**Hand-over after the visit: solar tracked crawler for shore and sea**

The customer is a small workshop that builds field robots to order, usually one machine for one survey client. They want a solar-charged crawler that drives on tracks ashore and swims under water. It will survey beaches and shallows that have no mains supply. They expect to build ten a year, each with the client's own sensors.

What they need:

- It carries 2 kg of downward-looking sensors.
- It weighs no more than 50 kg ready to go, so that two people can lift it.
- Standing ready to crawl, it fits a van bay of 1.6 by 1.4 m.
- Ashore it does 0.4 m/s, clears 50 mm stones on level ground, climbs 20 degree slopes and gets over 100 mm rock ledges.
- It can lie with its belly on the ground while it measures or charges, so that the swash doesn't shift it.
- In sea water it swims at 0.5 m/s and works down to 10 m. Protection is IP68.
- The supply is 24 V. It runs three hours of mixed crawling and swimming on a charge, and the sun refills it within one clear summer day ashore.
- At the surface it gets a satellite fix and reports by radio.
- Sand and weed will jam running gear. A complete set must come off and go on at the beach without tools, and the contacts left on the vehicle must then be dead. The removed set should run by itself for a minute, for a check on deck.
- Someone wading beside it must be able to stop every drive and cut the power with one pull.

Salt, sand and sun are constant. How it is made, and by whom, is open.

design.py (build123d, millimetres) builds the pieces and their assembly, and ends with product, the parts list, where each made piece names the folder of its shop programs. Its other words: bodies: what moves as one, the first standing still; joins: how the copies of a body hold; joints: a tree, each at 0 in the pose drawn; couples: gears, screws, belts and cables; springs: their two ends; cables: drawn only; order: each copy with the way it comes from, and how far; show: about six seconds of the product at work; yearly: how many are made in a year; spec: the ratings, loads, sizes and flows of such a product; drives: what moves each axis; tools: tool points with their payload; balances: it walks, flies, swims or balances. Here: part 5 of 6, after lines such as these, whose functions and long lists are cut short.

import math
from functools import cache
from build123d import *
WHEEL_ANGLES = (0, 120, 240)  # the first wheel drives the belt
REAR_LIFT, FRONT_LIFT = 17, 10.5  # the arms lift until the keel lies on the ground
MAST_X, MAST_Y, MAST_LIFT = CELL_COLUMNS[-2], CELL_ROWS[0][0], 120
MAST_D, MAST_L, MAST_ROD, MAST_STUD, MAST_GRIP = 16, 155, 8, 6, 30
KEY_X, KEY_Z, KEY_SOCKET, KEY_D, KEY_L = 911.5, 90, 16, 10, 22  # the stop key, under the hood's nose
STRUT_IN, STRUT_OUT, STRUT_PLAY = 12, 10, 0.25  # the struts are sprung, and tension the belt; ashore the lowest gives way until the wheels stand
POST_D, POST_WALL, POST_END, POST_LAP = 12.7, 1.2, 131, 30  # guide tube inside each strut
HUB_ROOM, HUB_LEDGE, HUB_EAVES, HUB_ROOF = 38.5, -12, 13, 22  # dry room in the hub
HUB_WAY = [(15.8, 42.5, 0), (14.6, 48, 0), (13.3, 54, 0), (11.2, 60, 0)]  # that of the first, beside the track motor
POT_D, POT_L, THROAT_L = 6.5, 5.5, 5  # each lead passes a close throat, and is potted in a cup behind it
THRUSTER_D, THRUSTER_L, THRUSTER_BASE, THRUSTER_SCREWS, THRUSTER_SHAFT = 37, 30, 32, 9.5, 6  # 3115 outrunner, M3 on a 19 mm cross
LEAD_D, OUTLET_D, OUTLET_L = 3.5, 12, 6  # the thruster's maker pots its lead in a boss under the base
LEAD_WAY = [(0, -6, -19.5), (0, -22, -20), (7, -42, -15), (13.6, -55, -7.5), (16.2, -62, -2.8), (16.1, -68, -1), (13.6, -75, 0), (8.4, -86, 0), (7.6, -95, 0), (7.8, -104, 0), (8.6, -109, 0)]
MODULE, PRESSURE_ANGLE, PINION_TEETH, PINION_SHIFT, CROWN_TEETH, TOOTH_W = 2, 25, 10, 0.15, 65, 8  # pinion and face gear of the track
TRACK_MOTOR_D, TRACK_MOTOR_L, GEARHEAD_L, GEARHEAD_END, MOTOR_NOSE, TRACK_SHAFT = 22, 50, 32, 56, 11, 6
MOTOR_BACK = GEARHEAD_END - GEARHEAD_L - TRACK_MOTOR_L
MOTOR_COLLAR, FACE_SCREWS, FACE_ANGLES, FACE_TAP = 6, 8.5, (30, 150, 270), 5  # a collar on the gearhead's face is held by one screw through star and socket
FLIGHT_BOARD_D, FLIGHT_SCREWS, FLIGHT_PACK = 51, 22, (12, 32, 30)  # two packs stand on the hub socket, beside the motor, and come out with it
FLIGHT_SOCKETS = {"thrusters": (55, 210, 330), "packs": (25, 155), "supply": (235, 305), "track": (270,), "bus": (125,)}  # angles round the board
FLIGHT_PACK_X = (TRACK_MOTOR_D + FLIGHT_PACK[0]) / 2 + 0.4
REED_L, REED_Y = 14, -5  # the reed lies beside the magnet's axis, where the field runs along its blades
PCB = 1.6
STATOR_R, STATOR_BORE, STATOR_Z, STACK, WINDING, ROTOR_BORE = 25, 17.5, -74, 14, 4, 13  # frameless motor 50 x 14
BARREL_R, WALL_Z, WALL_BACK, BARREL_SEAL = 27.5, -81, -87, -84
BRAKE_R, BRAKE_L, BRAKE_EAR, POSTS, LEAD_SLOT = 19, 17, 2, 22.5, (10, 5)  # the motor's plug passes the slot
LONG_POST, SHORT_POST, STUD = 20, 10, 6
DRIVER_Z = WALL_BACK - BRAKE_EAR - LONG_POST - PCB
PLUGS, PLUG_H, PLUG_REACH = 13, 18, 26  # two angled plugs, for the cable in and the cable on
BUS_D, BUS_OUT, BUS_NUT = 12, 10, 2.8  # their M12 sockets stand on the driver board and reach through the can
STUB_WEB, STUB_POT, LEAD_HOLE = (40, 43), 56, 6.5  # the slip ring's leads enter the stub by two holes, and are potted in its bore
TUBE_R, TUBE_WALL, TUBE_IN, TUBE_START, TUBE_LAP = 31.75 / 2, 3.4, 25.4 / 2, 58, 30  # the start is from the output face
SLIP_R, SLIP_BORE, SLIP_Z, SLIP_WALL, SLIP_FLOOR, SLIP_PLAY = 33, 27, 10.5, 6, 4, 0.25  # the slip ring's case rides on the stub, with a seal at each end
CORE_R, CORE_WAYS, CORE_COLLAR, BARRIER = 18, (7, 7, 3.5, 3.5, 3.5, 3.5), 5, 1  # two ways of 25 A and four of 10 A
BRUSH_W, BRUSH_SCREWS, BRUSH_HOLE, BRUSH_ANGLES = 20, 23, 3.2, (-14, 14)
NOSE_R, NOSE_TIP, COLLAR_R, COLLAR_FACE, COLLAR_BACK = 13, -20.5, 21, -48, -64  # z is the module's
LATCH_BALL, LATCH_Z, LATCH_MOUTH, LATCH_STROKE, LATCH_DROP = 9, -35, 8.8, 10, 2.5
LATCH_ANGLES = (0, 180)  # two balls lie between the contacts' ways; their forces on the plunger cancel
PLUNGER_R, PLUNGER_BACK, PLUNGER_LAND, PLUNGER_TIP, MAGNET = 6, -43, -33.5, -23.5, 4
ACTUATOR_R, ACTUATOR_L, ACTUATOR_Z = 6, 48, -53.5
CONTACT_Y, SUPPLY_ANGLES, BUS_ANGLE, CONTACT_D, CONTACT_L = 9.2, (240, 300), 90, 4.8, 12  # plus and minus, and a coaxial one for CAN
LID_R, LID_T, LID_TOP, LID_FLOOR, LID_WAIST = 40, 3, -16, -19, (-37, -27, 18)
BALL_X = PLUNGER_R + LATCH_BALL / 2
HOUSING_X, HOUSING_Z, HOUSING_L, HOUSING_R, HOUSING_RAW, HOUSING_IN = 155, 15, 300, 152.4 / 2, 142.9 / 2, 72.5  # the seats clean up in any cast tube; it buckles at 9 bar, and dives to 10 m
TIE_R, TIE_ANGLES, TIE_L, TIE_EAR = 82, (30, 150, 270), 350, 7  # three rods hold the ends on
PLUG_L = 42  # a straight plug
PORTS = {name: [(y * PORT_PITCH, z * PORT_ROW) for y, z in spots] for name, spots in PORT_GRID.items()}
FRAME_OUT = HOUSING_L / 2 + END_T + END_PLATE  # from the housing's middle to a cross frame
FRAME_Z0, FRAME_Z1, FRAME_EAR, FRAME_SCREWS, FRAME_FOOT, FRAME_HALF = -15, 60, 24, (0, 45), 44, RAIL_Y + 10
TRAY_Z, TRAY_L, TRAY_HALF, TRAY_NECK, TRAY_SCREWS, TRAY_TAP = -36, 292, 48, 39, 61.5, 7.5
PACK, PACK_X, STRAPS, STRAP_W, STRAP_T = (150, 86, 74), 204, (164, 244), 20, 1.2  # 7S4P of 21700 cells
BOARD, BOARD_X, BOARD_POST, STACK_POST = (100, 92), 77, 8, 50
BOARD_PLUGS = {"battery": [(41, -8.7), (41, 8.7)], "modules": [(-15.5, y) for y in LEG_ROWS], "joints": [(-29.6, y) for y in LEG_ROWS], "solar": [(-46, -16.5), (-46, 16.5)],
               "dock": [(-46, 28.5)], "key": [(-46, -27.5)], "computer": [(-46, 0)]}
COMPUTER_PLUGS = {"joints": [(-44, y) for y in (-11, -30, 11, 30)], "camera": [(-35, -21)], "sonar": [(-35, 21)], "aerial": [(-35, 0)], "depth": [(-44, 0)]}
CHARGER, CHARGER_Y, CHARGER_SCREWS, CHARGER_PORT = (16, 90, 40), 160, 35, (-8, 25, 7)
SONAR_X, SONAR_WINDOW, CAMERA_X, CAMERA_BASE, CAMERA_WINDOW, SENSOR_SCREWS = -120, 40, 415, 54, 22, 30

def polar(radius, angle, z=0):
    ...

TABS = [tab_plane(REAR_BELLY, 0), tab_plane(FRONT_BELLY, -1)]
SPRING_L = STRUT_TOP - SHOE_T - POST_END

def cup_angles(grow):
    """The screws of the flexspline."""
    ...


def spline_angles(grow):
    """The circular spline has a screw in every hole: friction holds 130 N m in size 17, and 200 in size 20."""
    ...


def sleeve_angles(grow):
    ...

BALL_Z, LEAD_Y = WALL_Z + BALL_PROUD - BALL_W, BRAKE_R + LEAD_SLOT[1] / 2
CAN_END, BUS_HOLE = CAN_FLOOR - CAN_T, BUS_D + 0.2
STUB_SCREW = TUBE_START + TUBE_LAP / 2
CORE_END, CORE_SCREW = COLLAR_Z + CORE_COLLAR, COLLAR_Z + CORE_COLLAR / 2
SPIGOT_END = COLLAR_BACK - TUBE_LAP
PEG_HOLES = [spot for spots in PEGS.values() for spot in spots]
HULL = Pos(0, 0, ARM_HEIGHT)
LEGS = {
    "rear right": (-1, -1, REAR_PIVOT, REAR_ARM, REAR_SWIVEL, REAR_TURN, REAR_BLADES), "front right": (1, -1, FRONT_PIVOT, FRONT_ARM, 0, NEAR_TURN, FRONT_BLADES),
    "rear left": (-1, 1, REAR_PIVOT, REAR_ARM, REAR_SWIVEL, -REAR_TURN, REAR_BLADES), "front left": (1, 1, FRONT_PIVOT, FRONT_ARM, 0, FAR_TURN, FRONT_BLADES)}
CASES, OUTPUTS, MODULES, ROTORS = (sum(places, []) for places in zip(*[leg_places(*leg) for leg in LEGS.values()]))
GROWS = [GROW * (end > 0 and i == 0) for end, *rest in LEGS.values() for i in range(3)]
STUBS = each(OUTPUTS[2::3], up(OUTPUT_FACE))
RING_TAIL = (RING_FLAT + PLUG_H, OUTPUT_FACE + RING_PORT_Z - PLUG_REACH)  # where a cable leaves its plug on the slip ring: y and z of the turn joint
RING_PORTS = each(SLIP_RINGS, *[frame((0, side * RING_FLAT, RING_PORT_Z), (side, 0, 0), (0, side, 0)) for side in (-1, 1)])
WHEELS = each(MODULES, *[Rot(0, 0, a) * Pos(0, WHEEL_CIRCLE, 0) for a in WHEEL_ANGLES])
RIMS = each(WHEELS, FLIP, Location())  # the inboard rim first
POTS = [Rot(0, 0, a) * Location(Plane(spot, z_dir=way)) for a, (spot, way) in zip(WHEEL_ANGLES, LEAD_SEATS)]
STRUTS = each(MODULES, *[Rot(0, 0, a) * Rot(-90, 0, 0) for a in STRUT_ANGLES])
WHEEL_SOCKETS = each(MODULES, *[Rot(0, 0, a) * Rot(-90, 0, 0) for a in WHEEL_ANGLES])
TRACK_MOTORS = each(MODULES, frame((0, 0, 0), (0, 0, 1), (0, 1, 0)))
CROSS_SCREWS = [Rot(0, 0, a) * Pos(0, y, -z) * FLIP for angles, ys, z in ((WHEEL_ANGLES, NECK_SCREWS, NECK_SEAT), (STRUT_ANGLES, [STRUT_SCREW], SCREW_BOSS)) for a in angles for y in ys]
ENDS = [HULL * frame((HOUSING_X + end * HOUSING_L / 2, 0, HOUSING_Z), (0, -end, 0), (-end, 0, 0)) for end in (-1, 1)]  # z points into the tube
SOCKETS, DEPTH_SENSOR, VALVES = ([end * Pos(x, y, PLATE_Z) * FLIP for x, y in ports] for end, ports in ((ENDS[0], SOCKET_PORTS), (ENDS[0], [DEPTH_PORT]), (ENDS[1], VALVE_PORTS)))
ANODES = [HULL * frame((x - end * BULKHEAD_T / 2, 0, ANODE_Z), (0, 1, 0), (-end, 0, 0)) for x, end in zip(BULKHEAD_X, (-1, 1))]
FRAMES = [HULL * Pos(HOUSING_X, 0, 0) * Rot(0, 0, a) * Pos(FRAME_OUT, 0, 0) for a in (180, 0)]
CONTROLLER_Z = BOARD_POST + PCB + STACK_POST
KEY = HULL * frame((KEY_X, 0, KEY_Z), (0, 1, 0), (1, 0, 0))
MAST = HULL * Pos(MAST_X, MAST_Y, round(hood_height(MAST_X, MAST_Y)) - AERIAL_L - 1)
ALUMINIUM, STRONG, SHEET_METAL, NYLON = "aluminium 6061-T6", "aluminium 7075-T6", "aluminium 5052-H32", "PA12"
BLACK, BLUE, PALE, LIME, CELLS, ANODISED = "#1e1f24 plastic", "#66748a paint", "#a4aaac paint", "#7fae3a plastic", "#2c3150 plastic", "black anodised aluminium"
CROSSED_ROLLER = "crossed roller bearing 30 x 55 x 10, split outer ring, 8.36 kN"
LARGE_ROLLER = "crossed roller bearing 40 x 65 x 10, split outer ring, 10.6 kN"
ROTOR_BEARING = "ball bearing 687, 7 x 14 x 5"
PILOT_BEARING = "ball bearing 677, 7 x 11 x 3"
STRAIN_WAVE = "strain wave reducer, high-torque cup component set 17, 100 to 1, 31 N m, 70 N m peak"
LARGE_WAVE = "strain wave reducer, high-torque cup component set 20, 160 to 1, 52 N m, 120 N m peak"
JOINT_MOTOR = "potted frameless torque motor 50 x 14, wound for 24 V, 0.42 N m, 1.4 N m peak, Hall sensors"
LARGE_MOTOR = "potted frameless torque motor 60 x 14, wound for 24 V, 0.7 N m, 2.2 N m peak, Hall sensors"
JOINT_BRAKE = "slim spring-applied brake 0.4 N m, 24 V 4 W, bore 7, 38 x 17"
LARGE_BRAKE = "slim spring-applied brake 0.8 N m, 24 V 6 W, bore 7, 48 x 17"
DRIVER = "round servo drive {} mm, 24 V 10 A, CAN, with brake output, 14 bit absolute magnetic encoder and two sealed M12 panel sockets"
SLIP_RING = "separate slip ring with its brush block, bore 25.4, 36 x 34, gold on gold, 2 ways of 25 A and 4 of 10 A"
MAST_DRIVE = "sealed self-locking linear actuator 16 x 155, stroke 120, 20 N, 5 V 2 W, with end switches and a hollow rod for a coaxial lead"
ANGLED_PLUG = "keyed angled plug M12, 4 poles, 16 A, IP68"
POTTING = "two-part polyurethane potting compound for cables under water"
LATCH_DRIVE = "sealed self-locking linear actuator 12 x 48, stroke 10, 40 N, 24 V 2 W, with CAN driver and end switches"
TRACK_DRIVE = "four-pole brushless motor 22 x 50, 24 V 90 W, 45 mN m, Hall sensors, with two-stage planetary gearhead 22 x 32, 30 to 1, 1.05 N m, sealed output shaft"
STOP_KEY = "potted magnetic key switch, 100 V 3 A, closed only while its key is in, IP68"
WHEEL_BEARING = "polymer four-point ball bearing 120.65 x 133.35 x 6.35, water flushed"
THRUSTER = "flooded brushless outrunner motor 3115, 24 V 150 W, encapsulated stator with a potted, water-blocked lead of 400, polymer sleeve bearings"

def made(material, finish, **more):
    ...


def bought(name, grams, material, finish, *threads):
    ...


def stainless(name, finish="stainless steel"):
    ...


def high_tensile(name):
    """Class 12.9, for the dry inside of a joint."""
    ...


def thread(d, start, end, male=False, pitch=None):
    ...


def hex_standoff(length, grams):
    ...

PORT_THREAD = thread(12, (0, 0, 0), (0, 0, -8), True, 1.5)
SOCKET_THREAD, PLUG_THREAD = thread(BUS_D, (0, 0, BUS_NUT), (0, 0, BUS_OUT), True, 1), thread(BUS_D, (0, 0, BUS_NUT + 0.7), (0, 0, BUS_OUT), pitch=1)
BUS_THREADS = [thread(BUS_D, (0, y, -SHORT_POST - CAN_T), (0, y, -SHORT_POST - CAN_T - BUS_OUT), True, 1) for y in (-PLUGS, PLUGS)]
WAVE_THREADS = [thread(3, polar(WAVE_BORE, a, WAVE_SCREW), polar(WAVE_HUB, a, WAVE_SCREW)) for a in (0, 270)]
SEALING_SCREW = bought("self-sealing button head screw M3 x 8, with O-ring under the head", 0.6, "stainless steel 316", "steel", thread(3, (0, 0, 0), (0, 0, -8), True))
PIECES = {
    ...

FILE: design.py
    "Nose panel": made(NYLON, BLUE),
    "Stern panel": made(NYLON, BLUE),
    "Right tail panel": made(NYLON, BLUE),
    "Left tail panel": made(NYLON, BLUE),
    "Right side panel": made(NYLON, BLUE),
    "Left side panel": made(NYLON, BLUE),
    "Right scoop panel": made(NYLON, BLUE),
    "Left scoop panel": made(NYLON, BLUE),
    "Right front panel": made(NYLON, BLUE),
    "Left front panel": made(NYLON, BLUE),
    "Right bow panel": made(NYLON, BLUE),
    "Left bow panel": made(NYLON, BLUE),
    "Right lip": made(NYLON, BLUE),
    "Left lip": made(NYLON, BLUE),
    "Right vane": made(NYLON, LIME),
    "Left vane": made(NYLON, LIME),
    "Right pod": made(NYLON, PALE),
    "Left pod": made(NYLON, PALE),
    "Right sponson": made(NYLON, PALE),
    "Left sponson": made(NYLON, PALE),
    "Right liner": made(NYLON, BLACK),
    "Left liner": made(NYLON, BLACK),
    "Rear belly": made("ABS", PALE, inside=BLACK),
    "Front belly": made("ABS", PALE, inside=BLACK),
    "Rear keel rail": made(ALUMINIUM, ANODISED),
    "Front keel rail": made(ALUMINIUM, ANODISED),
    "Rear keel pad": bought("closed-cell PVC core foam, 80 kg/m3, 19 thick, cut to shape", 24, "foam", "#1e1f24 plastic"),
    "Front keel pad": bought("closed-cell PVC core foam, 80 kg/m3, 19 thick, cut to shape", 147, "foam", "#1e1f24 plastic"),
    "Step plate": made("ABS", BLACK),
    "Hood screw": stainless("TAPPING 2.9x9.5"),
    "Scoop screw": stainless("TAPPING 2.9x9.5"),
    "Belly screw": stainless("ISO7380 M4x30"),
    "Tab screw": stainless("TAPPING 2.9x9.5"),
    # Chassis
    "Right side plate": made(SHEET_METAL, ANODISED),
    "Left side plate": made(SHEET_METAL, ANODISED),
    "Rear bulkhead": made(ALUMINIUM, ANODISED),
    "Front bulkhead": made(ALUMINIUM, ANODISED),
    "Cross frame": made(SHEET_METAL, ANODISED),
    "Clinch nut": stainless("CLINCH M4"),
    "Frame screw": stainless("ISO7380 M4x8"),
    "Bulkhead screw": stainless("ISO7380 M4x12"),
    "Anode": bought("aluminium-indium anode, disc 24 x 10", 12, "aluminium alloy", "aluminium"),
    "Anode screw": stainless("ISO7380 M4x16"),
    "Rear foam": bought("closed-cell PVC buoyancy block, 80 kg/m3, 481 x 194 x 85", 635, "foam", "#d9c98a plastic"),
    "Front foam": bought("closed-cell PVC buoyancy block, 80 kg/m3, 481 x 178 x 70", 479, "foam", "#d9c98a plastic"),
    "Solar charger": bought("potted MPPT boost charger, 29.4 V 4 A, fused, with an M12 socket for its cells", 110, "potted electronics", BLACK,
                            thread(BUS_D, CHARGER_PORT, Vector(CHARGER_PORT) + Vector(0, 0, BUS_OUT), True, 1),
                            *[thread(4, (0, y, 0), (-9, y, 0)) for y in (-CHARGER_SCREWS, CHARGER_SCREWS)]),
    "Charger screw": stainless("ISO7380 M4x8"),
    "Solar plug": bought(ANGLED_PLUG, 8, "PA6-GF30", BLACK, PLUG_THREAD),
    "Key socket": bought(STOP_KEY, 9, "potted electronics", BLACK),
    "Stop key": bought(STOP_KEY, 9, "magnet in plastic", "#c0281e plastic"),
    "Aerial": bought("potted satellite and 868 MHz helix aerial 14 x 45, IP68", 14, "potted electronics", "white plastic", thread(5, (0, 0, 1), (0, 0, MAST_STUD + 2))),
    "Mast actuator": bought(MAST_DRIVE, 70, ALUMINIUM, ANODISED),
    "Mast rod": bought(MAST_DRIVE, 15, ALUMINIUM, ANODISED, thread(5, (0, 0, MAST_STUD + 1), (0, 0, 1), True)),
    "Mast holder": made(NYLON, BLACK),
    "Sonar": bought("echo sounder 115 kHz, 5 V 0.5 W, IP68", 135, "potted electronics", BLACK, *[thread(4, polar(SENSOR_SCREWS, a), polar(SENSOR_SCREWS, a, 9)) for a in (90, 270)]),
    "Stereo camera": bought("underwater stereo camera, 54 mm base, 5 V 2 W, IP68", 210, "potted electronics", BLACK,
                            *[thread(4, polar(SENSOR_SCREWS, a), polar(SENSOR_SCREWS, a, 9)) for a in (0, 180)]),
    "Charging socket": bought("flush wet-mate charging socket, 2 poles, 30 V 10 A", 45, "brass in rubber", BLACK, *[thread(4, polar(SENSOR_SCREWS, a), polar(SENSOR_SCREWS, a, 9)) for a in (90, 270)]),
    "Sensor screw": stainless("ISO7380 M4x8"),
    # Pressure housing
    "Pressure tube": made("acrylic", "clear"),
    "End flange": made(ALUMINIUM, ANODISED),
    "Rear end plate": made(ALUMINIUM, ANODISED),
    "Front end plate": made(ALUMINIUM, ANODISED),
    "Tube seal": {"bought": "ORING 141x2"},
    "Face seal": {"bought": "ORING 124x2"},
    "End screw": stainless("ISO7380 M4x14"),
    "Tie rod": stainless(f"ROD M4x{TIE_L}"),
    "Tie nut": stainless("ISO10511 M4"),
    "Port socket": bought("sealed keyed panel socket M12, 4 poles, 16 A, with O-ring, IP68 also unmated", 5, "PA6-GF30", BLACK, PORT_THREAD, SOCKET_THREAD),
    "Port plug": bought("keyed straight plug M12, 4 poles, 16 A, IP68", 9, "PA6-GF30", BLACK, PLUG_THREAD),
    "Aerial socket": bought("sealed keyed panel socket M12, coaxial and 3 poles, with O-ring, IP68 also unmated", 5, "PA6-GF30", BLACK, PORT_THREAD, SOCKET_THREAD),
    "Aerial plug": bought("keyed straight plug M12, coaxial and 3 poles, IP68", 9, "PA6-GF30", BLACK, PLUG_THREAD),
    "Vent plug": bought("vacuum test and vent plug M12", 8, ALUMINIUM, ANODISED, PORT_THREAD),
    "Relief valve": bought("pressure relief valve M12, opens at 0.7 bar", 12, ALUMINIUM, ANODISED, PORT_THREAD),
    "Depth sensor": bought("depth and temperature sensor M12, 10 bar, 5 V", 10, ALUMINIUM, ANODISED, PORT_THREAD),
    "Tray": made(SHEET_METAL, ANODISED),
    "Tray screw": stainless("ISO7380 M3x6"),
    "Clinch standoff": {"bought": "STANDOFF M3x8"},
    "Power board": made("FR4", "green"),
    "Stack standoff": hex_standoff(STACK_POST, 3.5),
    "Controller": bought("vehicle computer with inertial unit, satellite receiver, radio, four CAN ports and leak sensor, 5 V 6 W", 95, "FR4", "green"),
    "Controller screw": stainless("ISO7380 M3x6"),
    "Battery": bought("lithium-ion pack 7S4P, 25.2 V 20 Ah 100 A, with protection board, fuse and thermistor", 2130, "cells in shrink sleeve", "#2a5db0 plastic"),
    "Battery strap": bought("hook and loop strap 20 x 400", 6, "fabric", "black fabric"),
    # Twelve joints
    "Gear housing": made(ALUMINIUM, ANODISED),
    "Joint cover": made(ALUMINIUM, ANODISED),
    "Motor housing": made(ALUMINIUM, ANODISED),
    "Joint can": made(ALUMINIUM, ANODISED),
    "Output shaft": made(ALUMINIUM, ANODISED),
    "Clamp ring": made(STRONG, "aluminium"),
    "Rotor shaft": made(STRONG, "aluminium"),
    "Encoder rod": made("stainless steel 316", "steel"),
    "Encoder magnet": bought("ring magnet 6 x 3 x 3, magnetised across", 0.5, "neodymium", "nickel"),
    "Roller outer ring": bought(CROSSED_ROLLER, 70.7, "bearing steel", "ground steel"),
    "Roller inner ring": bought(CROSSED_ROLLER, 49.3, "bearing steel", "ground steel"),
    "Pilot outer ring": bought(PILOT_BEARING, 0.6, "bearing steel", "ground steel"),
    "Pilot inner ring": bought(PILOT_BEARING, 0.3, "bearing steel", "ground steel"),
    "Ball outer ring": bought(ROTOR_BEARING, 1.6, "bearing steel", "ground steel"),
    "Ball inner ring": bought(ROTOR_BEARING, 1.4, "bearing steel", "ground steel"),
    "Bearing plate": made(ALUMINIUM, "aluminium"),
    "Plate screw": stainless("ISO10642 M3x6"),
    "Bearing spacer": bought("spacer ring for a bearing's inner ring, 7 x 8.8 x 3", 0.5, "mild steel S235", "ground steel"),
    "Wear sleeve": bought("shaft wear sleeve, 35 outside, 0.3 x 9, stainless", 2.3, "stainless steel 316", "steel"),
    "Shaft seal": bought("rotary shaft seal 35 x 47 x 7, two lips, for 5 bar, nbr, stainless spring", 11, "rubber", "black rubber"),
    "Circular spline": bought(STRAIN_WAVE, 75, "cast iron", "grey steel"),
    "Flexspline": bought(STRAIN_WAVE, 30, "alloy steel", "bright steel"),
    "Wave generator": bought(STRAIN_WAVE, 45, "bearing steel", "bright steel", *WAVE_THREADS),
    "Joint stator": bought(JOINT_MOTOR, 114, "laminated silicon steel", "copper"),
    "Joint rotor": bought(JOINT_MOTOR, 48.8, "steel ring with neodymium magnets", "nickel"),
    "Brake": bought(JOINT_BRAKE, 92, "mild steel S235", "zinc steel"),
    "Brake disc": bought(JOINT_BRAKE, 9, "steel hub, disc with linings", "black linings"),
    "Driver board": bought(DRIVER.format(53), 24, "FR4", "green", *BUS_THREADS),
    "Bus nut": bought("panel nut M12 x 1", 0.6, "PA6-GF30", BLACK, thread(BUS_D, (0, 0, 0), (0, 0, BUS_NUT), pitch=1)),
    "Joint connector": bought(ANGLED_PLUG, 8, "PA6-GF30", BLACK, PLUG_THREAD),
    "Cover seal": {"bought": "ORING 52x1.5"},
    "Sleeve seal": {"bought": "ORING 65x1.5"},
    "Long standoff": hex_standoff(LONG_POST, 1.4),
    "Short standoff": hex_standoff(SHORT_POST, 0.7),
    "Cover screw": stainless("ISO10642 M3x10"),
    "Cup screw": high_tensile("ISO4762 M5x14"),
    "Dowel": stainless("ISO2338 5x12"),
    "Spline screw": high_tensile("ISO4762 M3x12"),
    "Set screw": stainless("ISO4026 M3x5"),
    "Sleeve screw": stainless("ISO7380 M3x8"),
    "Can screw": SEALING_SCREW,
    "Mount screw": stainless("ISO7380 M4x20"),
    # What differs in the two front lift joints
    "Large gear housing": made(ALUMINIUM, ANODISED),
    "Large joint cover": made(ALUMINIUM, ANODISED),
    "Large motor housing": made(ALUMINIUM, ANODISED),
    "Large joint can": made(ALUMINIUM, ANODISED),
    "Large output shaft": made(ALUMINIUM, ANODISED),
    "Large clamp ring": made(STRONG, "aluminium"),
    "Large rotor shaft": made(STRONG, "aluminium"),
    "Large roller outer ring": bought(LARGE_ROLLER, 86, "bearing steel", "ground steel"),
    "Large roller inner ring": bought(LARGE_ROLLER, 64, "bearing steel", "ground steel"),
    "Large wear sleeve": bought("shaft wear sleeve, 45 outside, 0.3 x 9, stainless", 3, "stainless steel 316", "steel"),
    "Large shaft seal": bought("rotary shaft seal 45 x 57 x 7, two lips, for 5 bar, nbr, stainless spring", 14, "rubber", "black rubber"),
    "Large circular spline": bought(LARGE_WAVE, 90, "cast iron", "grey steel"),
    "Large flexspline": bought(LARGE_WAVE, 45, "alloy steel", "bright steel"),
    "Large wave generator": bought(LARGE_WAVE, 105, "bearing steel", "bright steel", *WAVE_THREADS),
    "Large joint stator": bought(LARGE_MOTOR, 141, "laminated silicon steel", "copper"),
    "Large joint rotor": bought(LARGE_MOTOR, 65, "steel ring with neodymium magnets", "nickel"),
    "Large brake": bought(LARGE_BRAKE, 150, "mild steel S235", "zinc steel"),
    "Large brake disc": bought(LARGE_BRAKE, 13, "steel hub, disc with linings", "black linings"),
    "Large driver board": bought(DRIVER.format(63), 28, "FR4", "green", *BUS_THREADS),
    "Large cover seal": {"bought": "ORING 62x1.5"},
    "Large sleeve seal": {"bought": "ORING 75x1.5"},
    # Four knuckles and arms
    "Bracket": made(ALUMINIUM, ANODISED),
    "Output screw": stainless("ISO4762 M5x14"),
    "Arm stub": made(ALUMINIUM, ANODISED),
    "Stub screw": stainless("ISO4762 M5x12"),
    "Slip ring case": made("acetal (POM)", BLACK),
    "Slip ring lid": made("acetal (POM)", BLACK),
    "Slip ring core": bought(SLIP_RING, 50, "brass rings in resin", "gold", thread(3, (TUBE_IN, 0, CORE_SCREW), (CORE_R, 0, CORE_SCREW))),
    "Slip ring brushes": bought(SLIP_RING, 12, "gold alloy wires in resin", BLACK,
                                *[thread(3, polar(BRUSH_SCREWS, a, SLIP_Z + SLIP_WALL), polar(BRUSH_SCREWS, a, SLIP_Z + SLIP_WALL + 6)) for a in BRUSH_ANGLES]),
    "Brush screw": SEALING_SCREW,
    "Rotary seal": bought("rotary rod seal 25.4 x 34.1 x 2.6 free, PTFE ring on an NBR O-ring, for slow shafts and 100 bar", 1.6, "rubber NBR", "black rubber"),
    "Ring seal": {"bought": "ORING 59x1.5"},
    "Ring socket": bought("sealed keyed panel socket M12, short fine thread, 4 poles, 16 A, with O-ring, IP68", 4.5, "PA6-GF30", BLACK, thread(BUS_D, (0, 0, 0), (0, 0, -6), True, 1), SOCKET_THREAD),
    "Ring plug": bought(ANGLED_PLUG, 8, "PA6-GF30", BLACK, PLUG_THREAD),
    "Ring pin": stainless("ISO2338 4x30"),
    "Stub potting": bought(POTTING, 2.9, "polyurethane resin", "black rubber"),
    "Core screw": stainless("ISO4026 M3x5"),
    "Rear arm": made(ALUMINIUM, ANODISED),
    "Front arm": made(ALUMINIUM, ANODISED),
    "Tube screw": stainless("ISO7380 M5x8"),
    "Spigot": made(ALUMINIUM, ANODISED),
    "Drive dog": stainless("ISO2338 4x16"),
    "Latch ball": bought("ceramic ball 9", 1.2, "silicon nitride", "#26282c plastic"),
    "Plunger": made("acetal (POM)", BLACK),
    "Plunger bush": bought("ground ceramic bush 8 x 12 x 8", 3, "zirconia", "white plastic"),
    "Plunger magnet": {"bought": "MAGNET 4x8"},  # epoxy coated against the sea
    "Latch actuator": bought(LATCH_DRIVE, 22, "stainless steel 316", "steel"),
    "Latch rod": bought(LATCH_DRIVE, 3, "stainless steel 316", "steel", thread(3, (0, 0, PLUNGER_BACK - ACTUATOR_Z), (0, 0, PLUNGER_BACK - ACTUATOR_Z + 5), True)),
    "Contact socket": bought("wet-mate contact, socket, 30 V 25 A", 1.2, "brass in rubber", "gold"),
    "Signal socket": bought("wet-mate coaxial contact, socket, for CAN", 1.2, "brass in rubber", "gold"),
    # Four modules
    "Star": made(NYLON, "#1e1f24 paint"),
    "Wheel socket": made(ALUMINIUM, "#1e1f24 paint"),  # its collar is painted with the star
    "Hub cap": made(ALUMINIUM, "#1e1f24 paint"),  # its face is painted with the star
    "Board pad": bought("thermal gap pad 28 x 1, 3 W/m K", 1.7, "silicone", "grey rubber"),
    "Hub socket": made(ALUMINIUM, ANODISED),
    "Hub seal": {"bought": "ORING 54x2"},
    "Hub insert": {"bought": "INSERT M4x6"},

    "Hub screw": stainless("ISO7380 M4x8"),
    "Contact pin": bought("wet-mate contact, flanged pin, 30 V 25 A", 1.4, "brass in rubber", "gold"),
    "Signal pin": bought("wet-mate coaxial contact, flanged pin, for CAN", 1.4, "brass in rubber", "gold"),
    "Pack switch": bought("potted reed switch 14 x 3 x 3, normally closed, opens at 1.5 mT, closes under 0.9, 30 V 0.2 A", 0.3, "potted electronics", BLACK),
    "Motor saddle": made(ALUMINIUM, "aluminium"),
    "Motor pad": bought("thermal gap pad 20 x 8 x 1, 3 W/m K", 0.5, "silicone", "grey rubber"),
    "Lead potting": bought(POTTING, 0.14, "polyurethane resin", "black rubber"),
    "Flight board": bought("round flight controller with CAN, radio, charger, four speed controllers and heat spreader, 24 V 25 A", 20, "FR4", "green"),
    "Board screw": stainless("TAPPING 2.9x6.5"),
    "Flight battery": bought("lithium polymer pack 3S, 11.1 V 300 mAh, with thermistor and a protection board for series use that has a switch input", 27, "cells in shrink sleeve", "#2a5db0 plastic"),
    "Track motor": bought(TRACK_DRIVE, 195, "stainless steel 316", "steel", *[thread(2, polar(FACE_SCREWS, a, GEARHEAD_END), polar(FACE_SCREWS, a, GEARHEAD_END - FACE_TAP)) for a in FACE_ANGLES]),
    "Track shaft": bought(TRACK_DRIVE, 14, "stainless steel 316", "steel"),
    "Motor collar": made(ALUMINIUM, ANODISED),
    "Gearhead screw": stainless("ISO4762 M2x10"),
    "Collar screw": stainless("ISO7380 M3x8"),
    "Motor seal": {"bought": "ORING 21.5x2"},
    "Pinion": made("phosphor bronze", "bronze"),
    "Pinion clip": stainless("DIN6799 5"),
    "Pinion bush": bought("plastic plain bush 6 x 8 x 10, for dry and wet running", 0.3, "bearing polymer", "#d9c98a plastic"),
    "Duct": made(NYLON, BLACK),
    "Drive rim": made(NYLON, BLACK),
    "Idler rim": made(NYLON, BLACK),
    "Wheel bearing inner": bought(WHEEL_BEARING, 10, "acetal (POM)", BLACK),
    "Wheel bearing outer": bought(WHEEL_BEARING, 14, "acetal (POM)", BLACK),
    "Lip ring": made("acetal (POM)", BLACK),
    "Thruster stator": bought(THRUSTER, 70, "coated iron and copper", BLACK, *[thread(3, polar(THRUSTER_SCREWS, a), polar(THRUSTER_SCREWS, a, 4.5)) for a in (0, 90, 180, 270)]),
    "Thruster rotor": bought(THRUSTER, 45, "stainless bell with magnets", "#26282c paint", thread(3, (0, 0, THRUSTER_L + 6), (0, 0, THRUSTER_L - 2))),
    "Thruster screw": stainless("ISO4762 M3x12"),
    "Propeller": made(NYLON, LIME),
    "Left propeller": made(NYLON, LIME),
    "Propeller screw": stainless("ISO7380 M3x8", "blackened steel"),
    "Strut": made(NYLON, BLACK),
    "Strut post": made(ALUMINIUM, ANODISED),
    "Strut spring": made("stainless steel 304", "stainless steel"),
    "Shoe": made("HDPE", BLACK),
    "Shoe screw": bought("countersunk tapping screw 2.9 x 9.5", 0.4, "stainless steel 316", "steel", thread(2.9, (0, 0, -1.3), (0, 0, -9.5), True, -1.1)),
    "Cross screw": stainless("TAPPING 2.9x9.5"),
    "Belt": made("rubber EPDM", "black rubber"),
    "Belt ply": bought("endless woven polyester band 53 x 0.6 x 1401", 35, "fabric", "black fabric"),
}
X, Y, Z, BACK = (1, 0, 0), (0, 1, 0), (0, 0, 1), (0, 0, -1)
bodies, joins, joints, couples, drives, springs, cables, order = {"frame": []}, [], [], [], [], [], [], []


def one(name, k):
    return f"{name}-{k + 1}"


def some(name, k, count):
    return [one(name, k * count + i) for i in range(count)]


def of(k, *names):
    """The copies in unit k; a name may come with the count in each unit."""
    return [copy for name in names for copy in (some(name[0], k, name[1]) if isinstance(name, tuple) else [one(name, k)])]


def at(place, point=(0, 0, 0)):
    return [round(v, 3) for v in (place * Pos(point)).position]


def along(place, way):
    return [round(v, 5) for v in (place * Pos(Vector(way).normalized())).position - place.position]


def move(place, way, length):
    return [round(v * length, 3) for v in along(place, way)]


def put(copies, place=None, way=None, travel=None):
    copies = [copies] if isinstance(copies, str) else copies
    return {"put": copies, "from": along(place, way), "travel": travel} if way else {"put": copies}


def built(name, steps, place, way, travel):
    """A group that is built aside and then put in."""
    return [{"group": name, "steps": steps}, put("@" + name, place, way, travel)]


def hinge(name, on, copies, place, axis=Z, **more):
    bodies[name] = copies
    joints.append({"name": name, "type": "hinge", "on": on, "moves": name, "at": at(place), "axis": along(place, axis), **more})


def slide(name, on, copies, place, axis, travel, **more):
    hinge(name, on, copies, place, axis, type="slide", range=travel, **more)


def cable(d, *runs):
    """Each run: a body, a place, and points with the way that the cable goes there."""
    cables.append({"d": d, "finish": "black rubber", "through": [[body, at(place, point), along(place, way)] for body, place, *points in runs for point, way in points]})


def add_joint(k, name, on, axis, speed, **more):
    """Bodies, drive and wires of joint k; gives the steps that build it."""
    case, output, grow = CASES[k], OUTPUTS[k], GROWS[k]

    def own(*names):
        """Its copies of those pieces, in its own size where there are two."""
        copies = []
        for piece, count in (entry if isinstance(entry, tuple) else (entry, 1) for entry in names):
            large = "Large " + piece.lower()
            copies += some(large if grow else piece, GROWS[:k].count(grow), count) if large in PIECES else some(piece, k, count)
        return copies

    def screws(piece, angles):
        return [one(piece, sum(len(angles(size)) for size in GROWS[:k]) + i) for i in range(len(angles(grow)))]

    pilot, ball, seals = own("Pilot outer ring", "Pilot inner ring"), own("Ball outer ring", "Ball inner ring"), own(("Cover seal", 2))
    cup_screws, spline_screws, sleeve_screws = screws("Cup screw", cup_angles), screws("Spline screw", spline_angles), screws("Sleeve screw", sleeve_angles)
    bodies[on] += [ball[0], *seals, *spline_screws, *sleeve_screws,
                   *own("Gear housing", "Joint cover", "Motor housing", "Joint can", "Roller outer ring", "Shaft seal", "Circular spline", "Joint stator", "Brake", "Driver board", "Sleeve seal", "Bearing plate",
                        ("Plate screw", 2), ("Bus nut", 2), ("Joint connector", 2), ("Long standoff", 2), ("Short standoff", 2), ("Cover screw", 2), ("Can screw", 2), ("Mount screw", 4))]
    hinge(name, on, [pilot[0], *cup_screws, *own("Output shaft", "Wear sleeve", "Clamp ring", "Roller inner ring", "Flexspline", "Encoder rod", "Encoder magnet", "Dowel")], case, axis, **more)
    hinge(name + " rotor", on, [pilot[1], ball[1], *own("Rotor shaft", "Joint rotor", "Wave generator", "Set screw", "Bearing spacer", "Brake disc")], case, axis)
    couples.append({"follows": name + " rotor", "drive": name, "ratio": -160 if grow else -100, "between": own("Wave generator", "Flexspline"), "unit": True})
    drives.append({"joint": name, "by": own("Joint stator", "Joint rotor"), "rated": 52 if grow else 31, "peak": 120 if grow else 70, "speed": speed, "brake": True})
    joins.extend([*own(*pair), how] for *pair, how in (
        ("Shaft seal", "Joint cover", "press"), ("Dowel", "Output shaft", "press"), ("Wear sleeve", "Output shaft", "press"), ("Pilot outer ring", "Output shaft", "press"),
        ("Ball inner ring", "Rotor shaft", "press"), ("Joint stator", "Motor housing", "glue"), ("Joint rotor", "Rotor shaft", "glue"), ("Brake disc", "Rotor shaft", "glue"),
        ("Encoder rod", "Output shaft", "glue"), ("Encoder magnet", "Encoder rod", "glue")))
    socket, lead = DRIVER_Z + PCB + 2.5, LEAD_Y + grow
    cable(3.5, (on, case, ((0, lead, socket), Z), ((0, lead, STATOR_Z - WINDING), Z)))
    cable(2, (on, case, ((0, -lead, socket), Z), ((0, -BRAKE_R - grow, WALL_BACK - 6), (0, 0.6, 0.8))))
    rotor = [put(own("Rotor shaft")), put(own("Joint rotor"), case, Z, 70), put(own("Wave generator"), case, Z, 45), put(own("Set screw"), case, X, 22 + grow)]
    # The 687 is clamped in the housing first; its inner ring is backed up through the wall while the shaft is pressed in.
    motor = [put(own("Motor housing")), put(ball, case, Z, 60), put(own("Bearing plate"), case, Z, 55), put(own(("Plate screw", 2)), case, Z, 60), put(own("Joint stator"), case, Z, 50),
             put(seals[1], case, BACK, 8), *built(name + " rotor", rotor, case, Z, 75)]
    return [
        put(own("Gear housing")), put(own("Roller outer ring", "Roller inner ring"), case, Z, 20),
        *built(name + " cover", [put(own("Joint cover")), put(own("Shaft seal"), case, Z, 12), put(seals[0], case, BACK, 8)], case, Z, 10), put(own(("Cover screw", 2)), case, Z, 15),
        *built(name + " output", [put(own("Output shaft")), put(own("Wear sleeve"), case, BACK, 25), put(own("Dowel"), case, Z, 10), put(pilot, case, BACK, 10), put(own("Encoder rod"), case, BACK, 20)],
               case, Z, 115),
        put(own("Clamp ring"), case, BACK, 95), put(own("Flexspline"), case, BACK, 90), put(cup_screws, case, BACK, 100),
        put(own("Circular spline"), case, BACK, 70), put(spline_screws, case, BACK, 75), put(own("Sleeve seal"), case, BACK, 70),
        *built(name + " motor", motor, case, BACK, 100),
        *[put(copy, case, polar(1, a), 12) for copy, a in zip(sleeve_screws, sleeve_angles(grow))],
        put(own("Bearing spacer"), case, BACK, 25), put(own("Brake", "Brake disc"), case, BACK, 25), put(own(("Long standoff", 2)), case, BACK, 30), put(own("Encoder magnet"), case, BACK, 8),
        put(own("Driver board"), case, BACK, 10), put(own(("Short standoff", 2)), case, BACK, 30), put(own("Joint can"), case, BACK, 56), put(own(("Can screw", 2)), case, BACK, 35),
        put(own(("Bus nut", 2)), case, BACK, 15), put(own(("Joint connector", 2)), case, BACK, 12)]


def add_wheel(n, i, leg):
    """Duct i of module n, with its thruster and rims; gives the steps that build it and put it on the star."""
    k, body = 3 * n + i, leg + " module"
    wheel, name, propeller = WHEELS[k], f"{leg} propeller {i + 1}", one("Propeller", 2 * n + i - 1) if i else one("Left propeller", n)
    bodies[body] += of(k, "Duct", "Thruster stator", ("Thruster screw", 2), ("Wheel bearing inner", 2), ("Lip ring", 2))
    hinge(name, body, [propeller, *of(k, "Thruster rotor", "Propeller screw")], wheel, Z if i else BACK)
    drives.append({"joint": name, "by": of(k, "Thruster stator", "Thruster rotor"), "rated": 0.3, "peak": 0.4, "speed": 18000})
    steps = [put(of(k, "Duct")), put(of(k, "Thruster stator", "Thruster rotor"), wheel, Z, 50), put(of(k, ("Thruster screw", 2)), wheel, BACK, 20),
             put(propeller, wheel, Z, 20), put(of(k, "Propeller screw"), wheel, Z, 20)]
    rims = []
    for r in (2 * i, 2 * i + 1):
        place, rim, name = RIMS[6 * n + r], one("Idler rim", 5 * n + r - 1) if r else one("Drive rim", n), f"{leg} idler {r}" if r else leg + " track"
        inner, outer, lip = of(6 * n + r, "Wheel bearing inner", "Wheel bearing outer", "Lip ring")
        hinge(name, body, [rim, outer], wheel)
        joins.extend([[outer, rim, "snap"], [lip, one("Duct", k), "snap"]])
        rims.append([*built(name + " rim", [put(rim), put([inner, outer], place, Z, 15)], place, Z, 28), put(lip, place, Z, 8)])
    if i:
        return built(f"{leg} wheel {i + 1}", [*steps, *rims[0], *rims[1]], wheel, Y, 25)
    # The pinion is in sight while the shaft enters it; its clip and the drive rim follow.
    steps += [*rims[1], put(of(n, "Pinion bush"), wheel, (0, -1, 0), 40), put(of(n, "Pinion"), wheel, BACK, 45)]
    return [*built(f"{leg} wheel 1", steps, wheel, Y, 55), put(of(n, "Pinion clip"), wheel, BACK, 40), *rims[0]]


def add_strut(n, i, leg):
    """Strut i of module n, with its post, spring and shoe; gives the steps that put it on the star."""
    k, body, name = 3 * n + i, leg + " module", f"{leg} strut {i + 1}"
    place = STRUTS[k]
    bodies[body] += of(k, "Strut post", "Strut spring")
    slide(name, body, of(k, "Strut", "Shoe", ("Shoe screw", 2)), place, Z, [-STRUT_IN, 0])  # the belt holds it at 0
    springs.append({"copy": one("Strut spring", k), "from": [body, at(place, (0, 0, POST_END))], "to": [name, at(place, (0, 0, POST_END + SPRING_L))]})
    joins.append([one("Strut post", k), one("Star", n), "glue"])
    steps = [put(of(k, "Strut")), put(of(k, "Shoe"), place, Z, 10), put(of(k, ("Shoe screw", 2)), place, Z, 15), put(of(k, "Strut spring"), place, BACK, 110)]
    return [put(of(k, "Strut post"), place, Z, 35), *built(name + " with shoe", steps, place, Z, 80)]


def dropped(leg):
    """The joints of a leg's latch balls, with the balls inside the spigot."""
    return {f"{leg} ball {i + 1}": -LATCH_DROP for i in range(len(LATCH_ANGLES))}


def add_module(n, leg):
    """Gives the steps that build module n."""
    module, body, pins = MODULES[n], leg + " module", of(n, ("Contact pin", 2), "Signal pin")
    packs, sockets = of(n, ("Flight battery", 2)), of(n, ("Wheel socket", 3))
    slide(body, leg + " turn", [*pins, *packs, *sockets, *of(n, "Star", "Hub cap", "Board pad", "Hub socket", "Hub seal", "Pack switch", "Motor saddle", "Motor pad", "Flight board", "Track motor", "Motor seal",
                                                             "Motor collar", "Collar screw", "Pinion bush", "Belt", "Belt ply", ("Gearhead screw", 3), ("Hub insert", 6), ("Hub screw", 6), ("Lead potting", 3),
                                                             ("Board screw", 2), ("Cross screw", len(CROSS_SCREWS)))], module, Z, [0, 40], comes_out=True,
          after={leg + " latch": -LATCH_STROKE, **dropped(leg)}, holds_by=[one("Latch ball", 2 * n), one("Hub socket", n)])
    joins.extend([*of(n, *pair), how] for *pair, how in (
        ("Hub cap", "Star", "glue"), ("Board pad", "Hub cap", "glue"), ("Pack switch", "Hub socket", "glue"), ("Motor saddle", "Hub socket", "glue"), ("Motor pad", "Motor saddle", "glue"),
        ("Pinion clip", "Track shaft", "snap"), ("Belt", "Belt ply", "overmould")))
    joins.append([one("Pinion bush", n), one("Duct", 3 * n), "press"])
    joins.extend([pin, one("Hub socket", n), "glue"] for pin in pins)
    joins.extend([pack, one("Hub socket", n), "glue"] for pack in packs)
    joins.extend([copy, one("Star", n), "press"] for copy in of(n, ("Hub insert", 6)))  # they are knurled and set hot
    joins.extend([copy, one("Star", n), "glue"] for copy in (*sockets, *of(n, ("Lead potting", 3))))
    # Each thruster comes with its lead potted in. The lead is fed through duct and star, and drawn in as the wheel goes on; it is then potted in the hub, given its plug and plugged in.
    motor = [put(of(n, "Track motor", "Track shaft")), put(of(n, "Motor collar"), module, Y, 65), put(of(n, ("Gearhead screw", 3)), module, Y, 15)]
    steps = [put(of(n, "Star")), put(of(n, ("Hub insert", 6)), module, BACK, 10), put(of(n, "Motor seal"), module, Y, 40), *[put(copy, place, Z, 35) for copy, place in zip(sockets, WHEEL_SOCKETS[3 * n:])],
             *built(leg + " cap", [put(of(n, "Hub cap")), put(of(n, "Board pad"), module, BACK, 5)], module, Z, 12),
             put(of(n, "Flight board"), module, BACK, 50), put(of(n, ("Board screw", 2)), module, BACK, 55),
             *built(leg + " motor", motor, module, Y, 120), put(of(n, "Collar screw"), module, BACK, 20)]
    for i in range(3):
        steps += add_wheel(n, i, leg) + add_strut(n, i, leg)
    hinge(leg + " pinion", body, of(n, "Track shaft", "Pinion", "Pinion clip"), TRACK_MOTORS[n])
    couples.append({"follows": leg + " pinion", "drive": leg + " track", "ratio": -CROWN_TEETH / PINION_TEETH, "between": of(n, "Pinion", "Drive rim")})
    couples.extend({"follows": f"{leg} idler {r}", "drive": f"{leg} idler 2" if r == 1 else leg + " track", "belt": one("Belt", n),
                    "between": [one("Idler rim", 5 * n + r - 1), one("Idler rim", 5 * n + 1) if r == 1 else one("Drive rim", n)]} for r in (2, 3, 4, 5, 1))
    # 45 mN m at 11700 rpm through 30 to 1 at 80 % and 6.5 to 1 at 90 % give 6.3 N m; the roots of the face gear's teeth bear 11 MPa, and 16 at the peak.
    drives.append({"joint": leg + " track", "by": of(n, "Track motor", "Track shaft"), "rated": 6, "peak": 9, "speed": 360})
    low, floor, edge = HUB_ROOF - PCB - 4, LID_TOP + 1.7, FLIGHT_SCREWS + 3
    path = Edge.make_spline([Vector(p) for p in LEAD_WAY])
    lead = [(Vector(p), -path.tangent_at(Vector(p))) for p in LEAD_WAY[::-1]]
    for i, (a, socket) in enumerate(zip(WHEEL_ANGLES, FLIGHT_SOCKETS["thrusters"])):
        start = (polar(edge, socket, low + 1.4), polar(0.88, socket, -0.47)) if i else (polar(FLIGHT_SCREWS + 1, socket, low), (0.2, 0.15, -1))
        bend = [((4, 56, 0.5), (0.45, 0.88, -0.15))] if i else [(point, (-0.22, 1, 0)) for point in HUB_WAY[1:3]]
        cable(LEAD_D, (body, module, start), (body, module * POTS[i], ((0, 0, 0), Z), ((0, 0, POT_L + 3), Z)), (body, module * Rot(0, 0, a), *bend), (body, WHEELS[3 * n + i], *lead[1:]))
    cable(2.5, (body, module, ((0, MOTOR_BACK, 1), (0, -1, 0)), ((0, -34, 9), Z), (polar(edge, *FLIGHT_SOCKETS["track"], low + 1.2), (0, 1, 0.15))))
    for side, pack, supply in zip((1, -1), FLIGHT_SOCKETS["packs"], FLIGHT_SOCKETS["supply"][::-1]):  # the packs are in series; all leads from the hub socket are long enough to lay it aside
        cable(2.5, (body, module, ((side * (FLIGHT_PACK_X + FLIGHT_PACK[0] / 2), -4, -2), (side, 0.2, 0)), ((side * 32, 4, 7), (0, 0.7, 0.7)), (polar(edge, pack, low + 1.2), (-side * 0.95, 0.1, 0.3))))
        cable(3, (body, module, ((side * 5, -10.7, floor), (side * 0.15, -1, 0)), ((side * 15.5, -23, -5), (side * 0.35, 0, 0.93)), (polar(FLIGHT_SCREWS + 1, supply, low), (-side * 0.1, 0.15, 1))))
    for x in (-0.7, 0.7):  # the reed switch's two leads go to the first pack's protection board
        cable(1.2, (body, module, ((x, REED_Y + REED_L / 2, floor + x), Y), ((FLIGHT_PACK_X - FLIGHT_PACK[0] / 2, 10 - x, floor + x), (1, 0.2, 0))))
    cable(2, (body, module, ((-1.9, CONTACT_Y + 2, floor), (-0.8, 0.6, 0)), ((-15.5, 20, -6), (-0.3, 0.15, 0.95)), (polar(FLIGHT_SCREWS + 1, *FLIGHT_SOCKETS["bus"], low), Z)))
    belt = [{"group": leg + " belt", "steps": [put(of(n, "Belt ply")), {"put": of(n, "Belt"), "in_place": "poured"}]},  # moulded over its ply
            {"put": [f"@{leg} belt"], "in_place": "wound"}]  # it is endless, and is worked on over one wheel by hand while the struts are pushed in
    lid = [put(of(n, "Hub socket")), put(of(n, "Hub seal"), module, Z, 8), put(pins, module, BACK, 40), put(of(n, "Pack switch", "Motor saddle"), module, Z, 15), put(of(n, "Motor pad"), module, Z, 10),
           put(packs, module, Z, 10)]
    return [*steps, put(of(n, ("Cross screw", len(CROSS_SCREWS))), module, BACK, 25), {"put": of(n, ("Lead potting", 3)), "in_place": "poured"}, *belt,
            *built(leg + " socket", lid, module, BACK, 40), put(of(n, ("Hub screw", 6)), module, BACK, 30)]


def add_leg(n, leg, end, side, pivot, arm, swivel, *pose):
    """Gives the steps that build knuckle and arm onto their bulkhead."""
    lift, swing, turn, module, stub = leg + " lift", leg + " swivel", leg + " turn", MODULES[n], STUBS[n]
    inboard, least = -side * end, 0 if end < 0 else -15
    own, other = ({"after": {name: -swivel}} if swivel else {} for name in (swing, f"rear {'left' if side < 0 else 'right'} swivel"))  # swung aft, the modules are in each other's way
    builds = [add_joint(3 * n, lift, "frame", (0, 0, -inboard), 30, range=[0, REAR_LIFT if end < 0 else FRONT_LIFT], **own),
              add_joint(3 * n + 1, swing, lift, (0, 0, -inboard), 30, range=[least - swivel, least + 90 - swivel], **other), add_joint(3 * n + 2, turn, swing, Z, 60, **own)]
    steps = []
    for i, name in enumerate((lift, swing)):
        k, case = 3 * n + i, CASES[3 * n + i]
        bodies[name] += of(2 * n + i, "Bracket", ("Output screw", 4))
        steps += [*built(name + " joint", builds[i], case, BACK, 80), put(of(k, ("Mount screw", 4)), case, Z, 25), put(of(2 * n + i, "Bracket"), case, Z, 15),
                  put(of(2 * n + i, ("Output screw", 4)), case, Z, 20)]
    tube, screws, dogs = one("Rear arm" if end < 0 else "Front arm", n // 2), of(n, ("Tube screw", 4)), of(n, ("Drive dog", 3))
    seals, ports, plugs = of(n, ("Rotary seal", 2)), of(n, ("Ring socket", 2)), of(n, ("Ring plug", 2))
    bodies[swing] += [*seals, *ports, *plugs, *of(n, "Slip ring case", "Slip ring lid", "Slip ring brushes", ("Brush screw", 2), "Ring seal", "Ring pin")]
    sockets = of(n, ("Contact socket", 2), "Signal socket")
    bodies[turn] += [tube, *screws, *dogs, *sockets, *of(n, "Arm stub", ("Stub screw", 4), "Slip ring core", "Core screw", "Stub potting", "Spigot", "Latch actuator")]
    slide(leg + " latch", turn, of(n, "Latch rod", "Plunger", "Plunger bush", "Plunger magnet"), module, Z, [-LATCH_STROKE, 0])
    balls = of(n, ("Latch ball", 2))
    for name, ball, a in zip(dropped(leg), balls, LATCH_ANGLES):
        slide(name, turn, [ball], module, polar(1, a), [-LATCH_DROP, 0], after={leg + " latch": -LATCH_STROKE}, holds_by=[ball, one("Plunger bush", n)])
    drives.append({"joint": leg + " latch", "by": of(n, "Latch actuator", "Latch rod"), "rated": 40, "peak": 60, "speed": 5, "brake": True})
    joins.extend([*[[dog, one("Spigot", n), "press"] for dog in dogs], *[[copy, one("Spigot", n), "glue"] for copy in (one("Latch actuator", n), *sockets)],
                  *[[copy, one("Plunger", n), "press"] for copy in of(n, "Plunger bush", "Plunger magnet")]])
    joins.extend([[one("Ring pin", n), one("Bracket", 2 * n + 1), "press"], [*of(n, "Slip ring lid", "Slip ring case"), "snap"], [*of(n, "Stub potting", "Arm stub"), "glue"]])
    lift_case, swing_case, turn_case = CASES[3 * n:3 * n + 3]
    tip, plug, loop = PLUGS + PLUG_REACH, CAN_END - PLUG_H, PLUGS + PLUG_REACH + 21
    out = -inboard
    cable(6, ("frame", lift_case, ((0, out * tip, plug), (0, out, 0)), ((0, out * loop, plug + 21), Z), ((0, out * loop, -55), Z), ((-54 - GROWS[3 * n], out * loop, -14), (-1, 0, 0.5))),
          (lift, swing_case, ((25, out * (loop + 6), plug + 8), (-1, 0, -0.3)), ((0, out * tip, plug), (0, inboard, 0))))
    away = side * end
    cable(6, (lift, swing_case, ((0, inboard * tip, plug), (0, inboard, 0)), ((0, inboard * loop, plug + 21), Z)),
          (swing, turn_case, ((24, away * loop, -60), (-1, 0, 0)), ((0, away * loop, -84), BACK), ((0, away * loop, plug + 21), BACK), ((0, away * tip, plug), (0, -away, 0))))
    cable(6, (swing, turn_case, ((0, -away * tip, plug), (0, -away, 0)), ((0, -away * loop, plug + 21), Z), ((0, -away * RING_TAIL[0], RING_TAIL[1]), Z)))
    tail = ACTUATOR_Z - ACTUATOR_L
    for d, angle, goal in ((3, 235, SUPPLY_ANGLES[0]), (3, 305, SUPPLY_ANGLES[1]), (3, 110, BUS_ANGLE), (2.5, 50, None)):
        ends = [(polar(ACTUATOR_R + 1.8, goal, tail - 1), polar(0.25, goal, 1)), *[(polar(CONTACT_Y, goal, z), Z) for z in (SPIGOT_END, NOSE_TIP - CONTACT_L)]] if goal else [(polar(3, angle, tail), Z)]
        cable(d, (turn, stub, (polar(4.5, angle, STUB_POT), Z), (polar(4.8, angle, STUB_SCREW - 3), Z)), (turn, module, *ends))
    ring = [put(of(n, "Slip ring case")), {"put": seals[:1], "in_place": "opened"}, put(of(n, "Ring seal"), stub, Z, 8), *[put(copy, place, Z, 10) for copy, place in zip(ports, RING_PORTS[2 * n:])],
            put(of(n, "Slip ring core", "Slip ring brushes"), stub, Z, 35), put(of(n, ("Brush screw", 2)), stub, BACK, 12)]
    lid = [put(of(n, "Slip ring lid")), {"put": seals[1:], "in_place": "opened"}]  # a rod seal is folded to a kidney, and opens in its groove
    bushed = built(leg + " bushed plunger", [put(of(n, "Plunger")), put(of(n, "Plunger bush"), module, BACK, 12)], module, Z, 10)
    latch = [put(of(n, "Spigot")), put(dogs, module, Z, 40), put(sockets, module, Z, 15),
             *[{"put": [ball], "path": [move(module, polar(1, a), -BALL_X), move(module, Z, 25)]} for ball, a in zip(balls, LATCH_ANGLES)],  # marine grease keeps them until the plunger is in
             *built(leg + " plunger", [put(of(n, "Latch actuator", "Latch rod")), *bushed, put(of(n, "Plunger magnet"), module, Z, 8)], module, BACK, 80)]
    return [*steps, put(of(n, "Ring pin"), stub, Z, 10), *built(turn + " joint", builds[2], turn_case, BACK, 70), put(of(3 * n + 2, ("Mount screw", 4)), stub, Z, 30),
            put(of(n, "Arm stub"), stub, Z, 15), put(of(n, ("Stub screw", 4)), stub, Z, 90), *built(leg + " slip ring", ring, stub, Z, 80), put(of(n, "Core screw"), stub, X, 25),
            {"put": of(n, "Stub potting"), "in_place": "poured"}, *built(leg + " ring lid", lid, stub, Z, 52), *[put(copy, place, Z, 12) for copy, place in zip(plugs, RING_PORTS[2 * n:])], put(tube, stub, Z, 35),
            *built(leg + " latch", latch, module, Z, 45), put(screws[0::2], stub, X, 12), put(screws[1::2], stub, (-1, 0, 0), 12)]


# Pressure housing and chassis
nuts = [of(k, ("Clinch nut", 4)) for k in range(4)]
tray = [put("Tray-1"), put(of(0, ("Clinch standoff", 4)), HULL, BACK, 12), put("Power board-1", HULL, Z, 60), put(of(0, ("Stack standoff", 4)), HULL, Z, 60),
        put("Battery-1", HULL, Z, 60), {"put": of(0, ("Battery strap", 2)), "in_place": "tied"}]
joins += [*[[copy, "Tray-1", "press"] for copy in of(0, ("Clinch standoff", 4))], *[[copy, name, "tie"] for copy in of(0, ("Battery strap", 2)) for name in ("Battery-1", "Tray-1")]]
ends = []
for k, (place, name, fittings) in enumerate(zip(ENDS, ("Rear", "Front"), ([*of(0, ("Port socket", len(SOCKETS))), "Aerial socket-1", "Depth sensor-1"], ["Vent plug-1", "Relief valve-1"]))):
    ends.append([put(of(k, "End flange")), put(one("Tube seal", 2 * k), place, Z, 20), put(one("Tube seal", 2 * k + 1), place, Z, 12), put(of(k, "Face seal"), place, BACK, 5),
                 *built(name + " end plate", [put(f"{name} end plate-1"), put(fittings, place, BACK, 12)], place, BACK, 10),
                 *built(name + " cross frame", [put(of(k, "Cross frame")), put(nuts[k], HULL, Z, 6), put(of(k, "Solar charger"), FRAMES[k], (-1, 0, 0), 10),
                                                put(of(k, ("Charger screw", 2)), FRAMES[k], X, 12)], place, BACK, 50),
                 put(of(k, ("End screw", 6)), place, BACK, 18)])
    joins += [[nut, one("Cross frame", k), "press"] for nut in nuts[k]]
# The sockets' short leads are plugged onto the boards while the tray lies open; the tube then slides over it, and no cable hangs on the closed housing.
order += [*ends[0], *built("tray", tray, ENDS[0], Z, 30), put(of(0, ("Tray screw", 2)), ENDS[0], Z, 25), put("Controller-1", HULL, Z, 100), put(of(0, ("Controller screw", 4)), HULL, Z, 25),
          put("Pressure tube-1", ENDS[0], Z, TRAY_L + 5), *built("front end", ends[1], ENDS[1], BACK, 25), put(of(0, ("Tie rod", 3)), ENDS[1], BACK, TIE_L),
          *[put(of(k, ("Tie nut", 3)), place, BACK, 10) for k, place in enumerate(ENDS)]]
for k, (hand, side) in enumerate((("Right", -1), ("Left", 1))):
    scoops = [put(f"{hand} {name}-1", HULL, (0, side, 0), 60) for name in ("pod", "vane", "lip", "liner", "sponson")]
    order += built(hand + " side", [put(f"{hand} side plate-1"), put(nuts[2 + k], HULL, (0, side, 0), 6), *scoops, put(of(k, ("Scoop screw", len(PEG_HOLES))), HULL, (0, -side, 0), 12)], HULL, (0, side, 0), 50)
    order.append(put(of(k, ("Frame screw", 4)), HULL, (0, -side, 0), 12))  # from inside, so that the housing comes out through the belly
    joins += [[nut, f"{hand} side plate-1", "press"] for nut in nuts[2 + k]]

# Legs, hood, belly and modules
for k, (name, end) in enumerate((("Rear", -1), ("Front", 1))):
    legs = [step for n, (leg, row) in enumerate(LEGS.items()) if row[0] == end for step in add_leg(n, leg, *row)]
    order += built(name + " axle", [put(f"{name} bulkhead-1"), put(of(k, "Anode"), ANODES[k], Z, 10), put(of(k, "Anode screw"), ANODES[k], Z, 20), *legs], HULL, Z, 250)
    order += [put(some("Bulkhead screw", 2 * k + i, 3), HULL, (0, side, 0), 15) for i, side in enumerate((-1, 1))]
    order.append(put(f"{name} foam-1", HULL, Z, 110))
    joins += [*[[f"{name} foam-1", f"{hand} side plate-1", "glue"] for hand in ("Right", "Left")], [f"{name} solar skin-1", f"{name} hood-1", "glue"], ["Edge trim-1", f"{name} hood-1", "glue"],
              [f"{name} rib-1", f"{name} hood-1", "glue"], ["Middle rib-1", f"{name} hood-1", "glue"]]
PANELS = {**{f"{hand} {name} panel-1": half for hand in ("Right", "Left") for name, half in (("tail", "Rear"), ("side", "Rear"), ("scoop", "Front"), ("front", "Front"), ("bow", "Front"))},
          "Stern panel-1": "Rear", "Nose panel-1": "Front"}
joins += [*[[panel, f"{half} hood-1", "glue"] for panel, half in PANELS.items()], ["Mast holder-1", "Rear rib-1", "glue"], ["Mast actuator-1", "Mast holder-1", "glue"],
          ["Key socket-1", "Nose panel-1", "glue"], ["Step plate-1", "Front belly-1", "glue"]]
for hand in ("Right", "Left"):
    run = ["Stern panel-1", *[panel for panel in PANELS if panel.startswith(hand)], "Nose panel-1"]
    joins += [[aft, fore, "glue"] for aft, fore in zip(run, run[1:])]
order += built("hood", [put("Middle rib-1"), put("Rear hood-1", HULL, Z, 200), put("Front hood-1", HULL, Z, 200), put(["Rear rib-1", "Front rib-1"], HULL, BACK, 250),
                        put("Mast holder-1", HULL, BACK, 30), put(["Mast actuator-1", "Mast rod-1"], HULL, BACK, 45), put("Aerial-1", HULL, Z, 55),
                        *[put(panel, HULL, BACK, 200) for panel in PANELS], put(["Key socket-1", "Stop key-1"], KEY, Z, 40),
                        put(["Rear solar skin-1", "Front solar skin-1"], HULL, Z, 250), {"put": ["Edge trim-1"], "in_place": "wound"}], HULL, Z, 280)
order.append(put(of(0, ("Hood screw", 6)), HULL, BACK, 15))
# Every lead ends in a plug that passes the bulkheads' windows and the key's hole. They are plugged in from below, those of the keel's sensors as the bellies are offered up.
# The solar leads alone are threaded through their holes first, and then get their plugs.
order.append({"put": [*of(0, ("Port plug", len(SOCKETS))), "Aerial plug-1"], "path": [move(ENDS[0], BACK, FRAME_FOOT + 6), move(HULL, BACK, 200)]})
order += [{"put": of(k, "Solar plug"), "path": [move(HULL, Z, BUS_OUT + 1), move(place, X, -40), move(HULL, BACK, 220)]} for k, place in enumerate(FRAMES)]
slide("mast", "frame", ["Mast rod-1", "Aerial-1"], MAST, Z, [0, MAST_LIFT])
drives.append({"joint": "mast", "by": ["Mast actuator-1", "Mast rod-1"], "rated": 20, "peak": 30, "speed": 20, "brake": True})
slide("key", "frame", ["Stop key-1"], KEY, Z, [0, KEY_L + 5], comes_out=True)
for k, (name, units, screws) in enumerate((("Rear", ["Sonar-1", "Charging socket-1"], some("Sensor screw", 0, 4)), ("Front", ["Stereo camera-1"], some("Sensor screw", 2, 2)))):
    rails, pad = of(0, (f"{name} keel rail", 2)), f"{name} keel pad-1"
    order += built(name + " belly", [put(f"{name} belly-1"), put(rails, HULL, Z, 95), put(pad, HULL, Z, 95), put(units, HULL, Z, 95), put(screws, HULL, BACK, 12),
                                     *([put("Step plate-1", HULL, (-1, 0, 0), 10)] if k else [])], HULL, BACK, 100)
    order += [put([one("Belly screw", 4 * k + i) for i in range(4 + 2 * k)], HULL, BACK, 35), put(of(k, "Tab screw"), Location(TABS[k]), BACK, 12)]
    joins += [*[[copy, f"{name} belly-1", "glue"] for copy in (*rails, pad)], *[[pad, rail, "glue"] for rail in rails]]
for n, leg in enumerate(LEGS):
    group, step = built(leg + " module", add_module(n, leg), MODULES[n], Z, 35)
    released = {**{copy: move(MODULES[n], Z, -LATCH_STROKE) for copy in bodies[leg + " latch"]},
                **{ball: move(MODULES[n], polar(1, a), -LATCH_DROP) for ball, a in zip(of(n, ("Latch ball", 2)), LATCH_ANGLES)}}
    order += [group, {**step, "aside": released}]

# Supply rails. Pack: 25.2 V, 100 A, with its own fuse, on two plugs of the power board; two solar chargers (4 A each, fused on the board) and the charging socket (5 A, behind a diode) feed it.
# Key: the pack through a 3 A fuse and the stop key. It feeds the 5 V converter and the coil of the main relay, so without the key everything is off.
# 5 V, 2 A: computer, and from its sockets sonar, camera, depth sensor, and on one hybrid lead the aerial and its mast.
# Joints: the pack through the main relay, which the computer's watchdog also opens, and a 10 A fuse for each leg; the brakes then close. The leg's first cable carries this and
# a CAN pair, which branches off behind the socket to the leg's own port on the computer. It runs from joint to joint; each driver board feeds its motor, Hall sensors and brake,
# and carries its encoder. It goes on through the slip ring to the latch actuator and the CAN contact.
# Modules: the pack through a relay and a 25 A fuse for each, the leg's second cable (two poles of each plug a core), the slip ring and two contacts,
# for the 20 A of three thrusters and a track motor.
# These relays' coils hang on the joints' rail, and the computer opens one before it works that latch: the contacts part dead, and stay dead in the sea.
# The module's own two packs, in series, are switched off while the plunger's magnet holds their reed switch open, so a latched module has no supply that the key doesn't cut.
X_BACK, SLANT = (-1, 0, 0), (0.6, 0, -0.8)
BOARD_TOP, SOCKET_TOP = TRAY_Z + BOARD_POST + PCB, TRAY_Z + CONTROLLER_Z + PCB + 6
PLATE_X = HOUSING_X - FRAME_OUT


def port(name, k, x):
    """A place on the axis of a port, that far ahead of the rear end plate's outer face."""
    y, z = PORTS[name][k]
    return Vector(PLATE_X + x, y, HOUSING_Z + z)


def outside(name, k=0):
    """Into the back of a port's plug."""
    return port(name, k, -PLUG_L), X


def inside(name, k=0):
    """Out of the back of its socket."""
    return port(name, k, 8), X


def plug(name, k=0, high=10):
    x, y = BOARD_PLUGS[name][k]
    return Vector(BOARD_X + x, y, BOARD_TOP + high)


def socket(name, k=0):
    x, y = COMPUTER_PLUGS[name][k]
    return Vector(BOARD_X + x, y, SOCKET_TOP)


def lay(d, *points):
    cable(d, ("frame", HULL, *points))


for k in range(2):
    for y in (-3.6, 3.6):
        lay(4, ((PACK_X - PACK[0] / 2, BOARD_PLUGS["battery"][k][1] + y, BOARD_TOP + 32), (-0.8, 0, -0.6)), (plug("battery", k, 14) + Vector(0, y, 0), (0.2, 0, -1)))
lay(3, (plug("computer", high=7), Z), (plug("computer", high=STACK_POST - 6), Z))
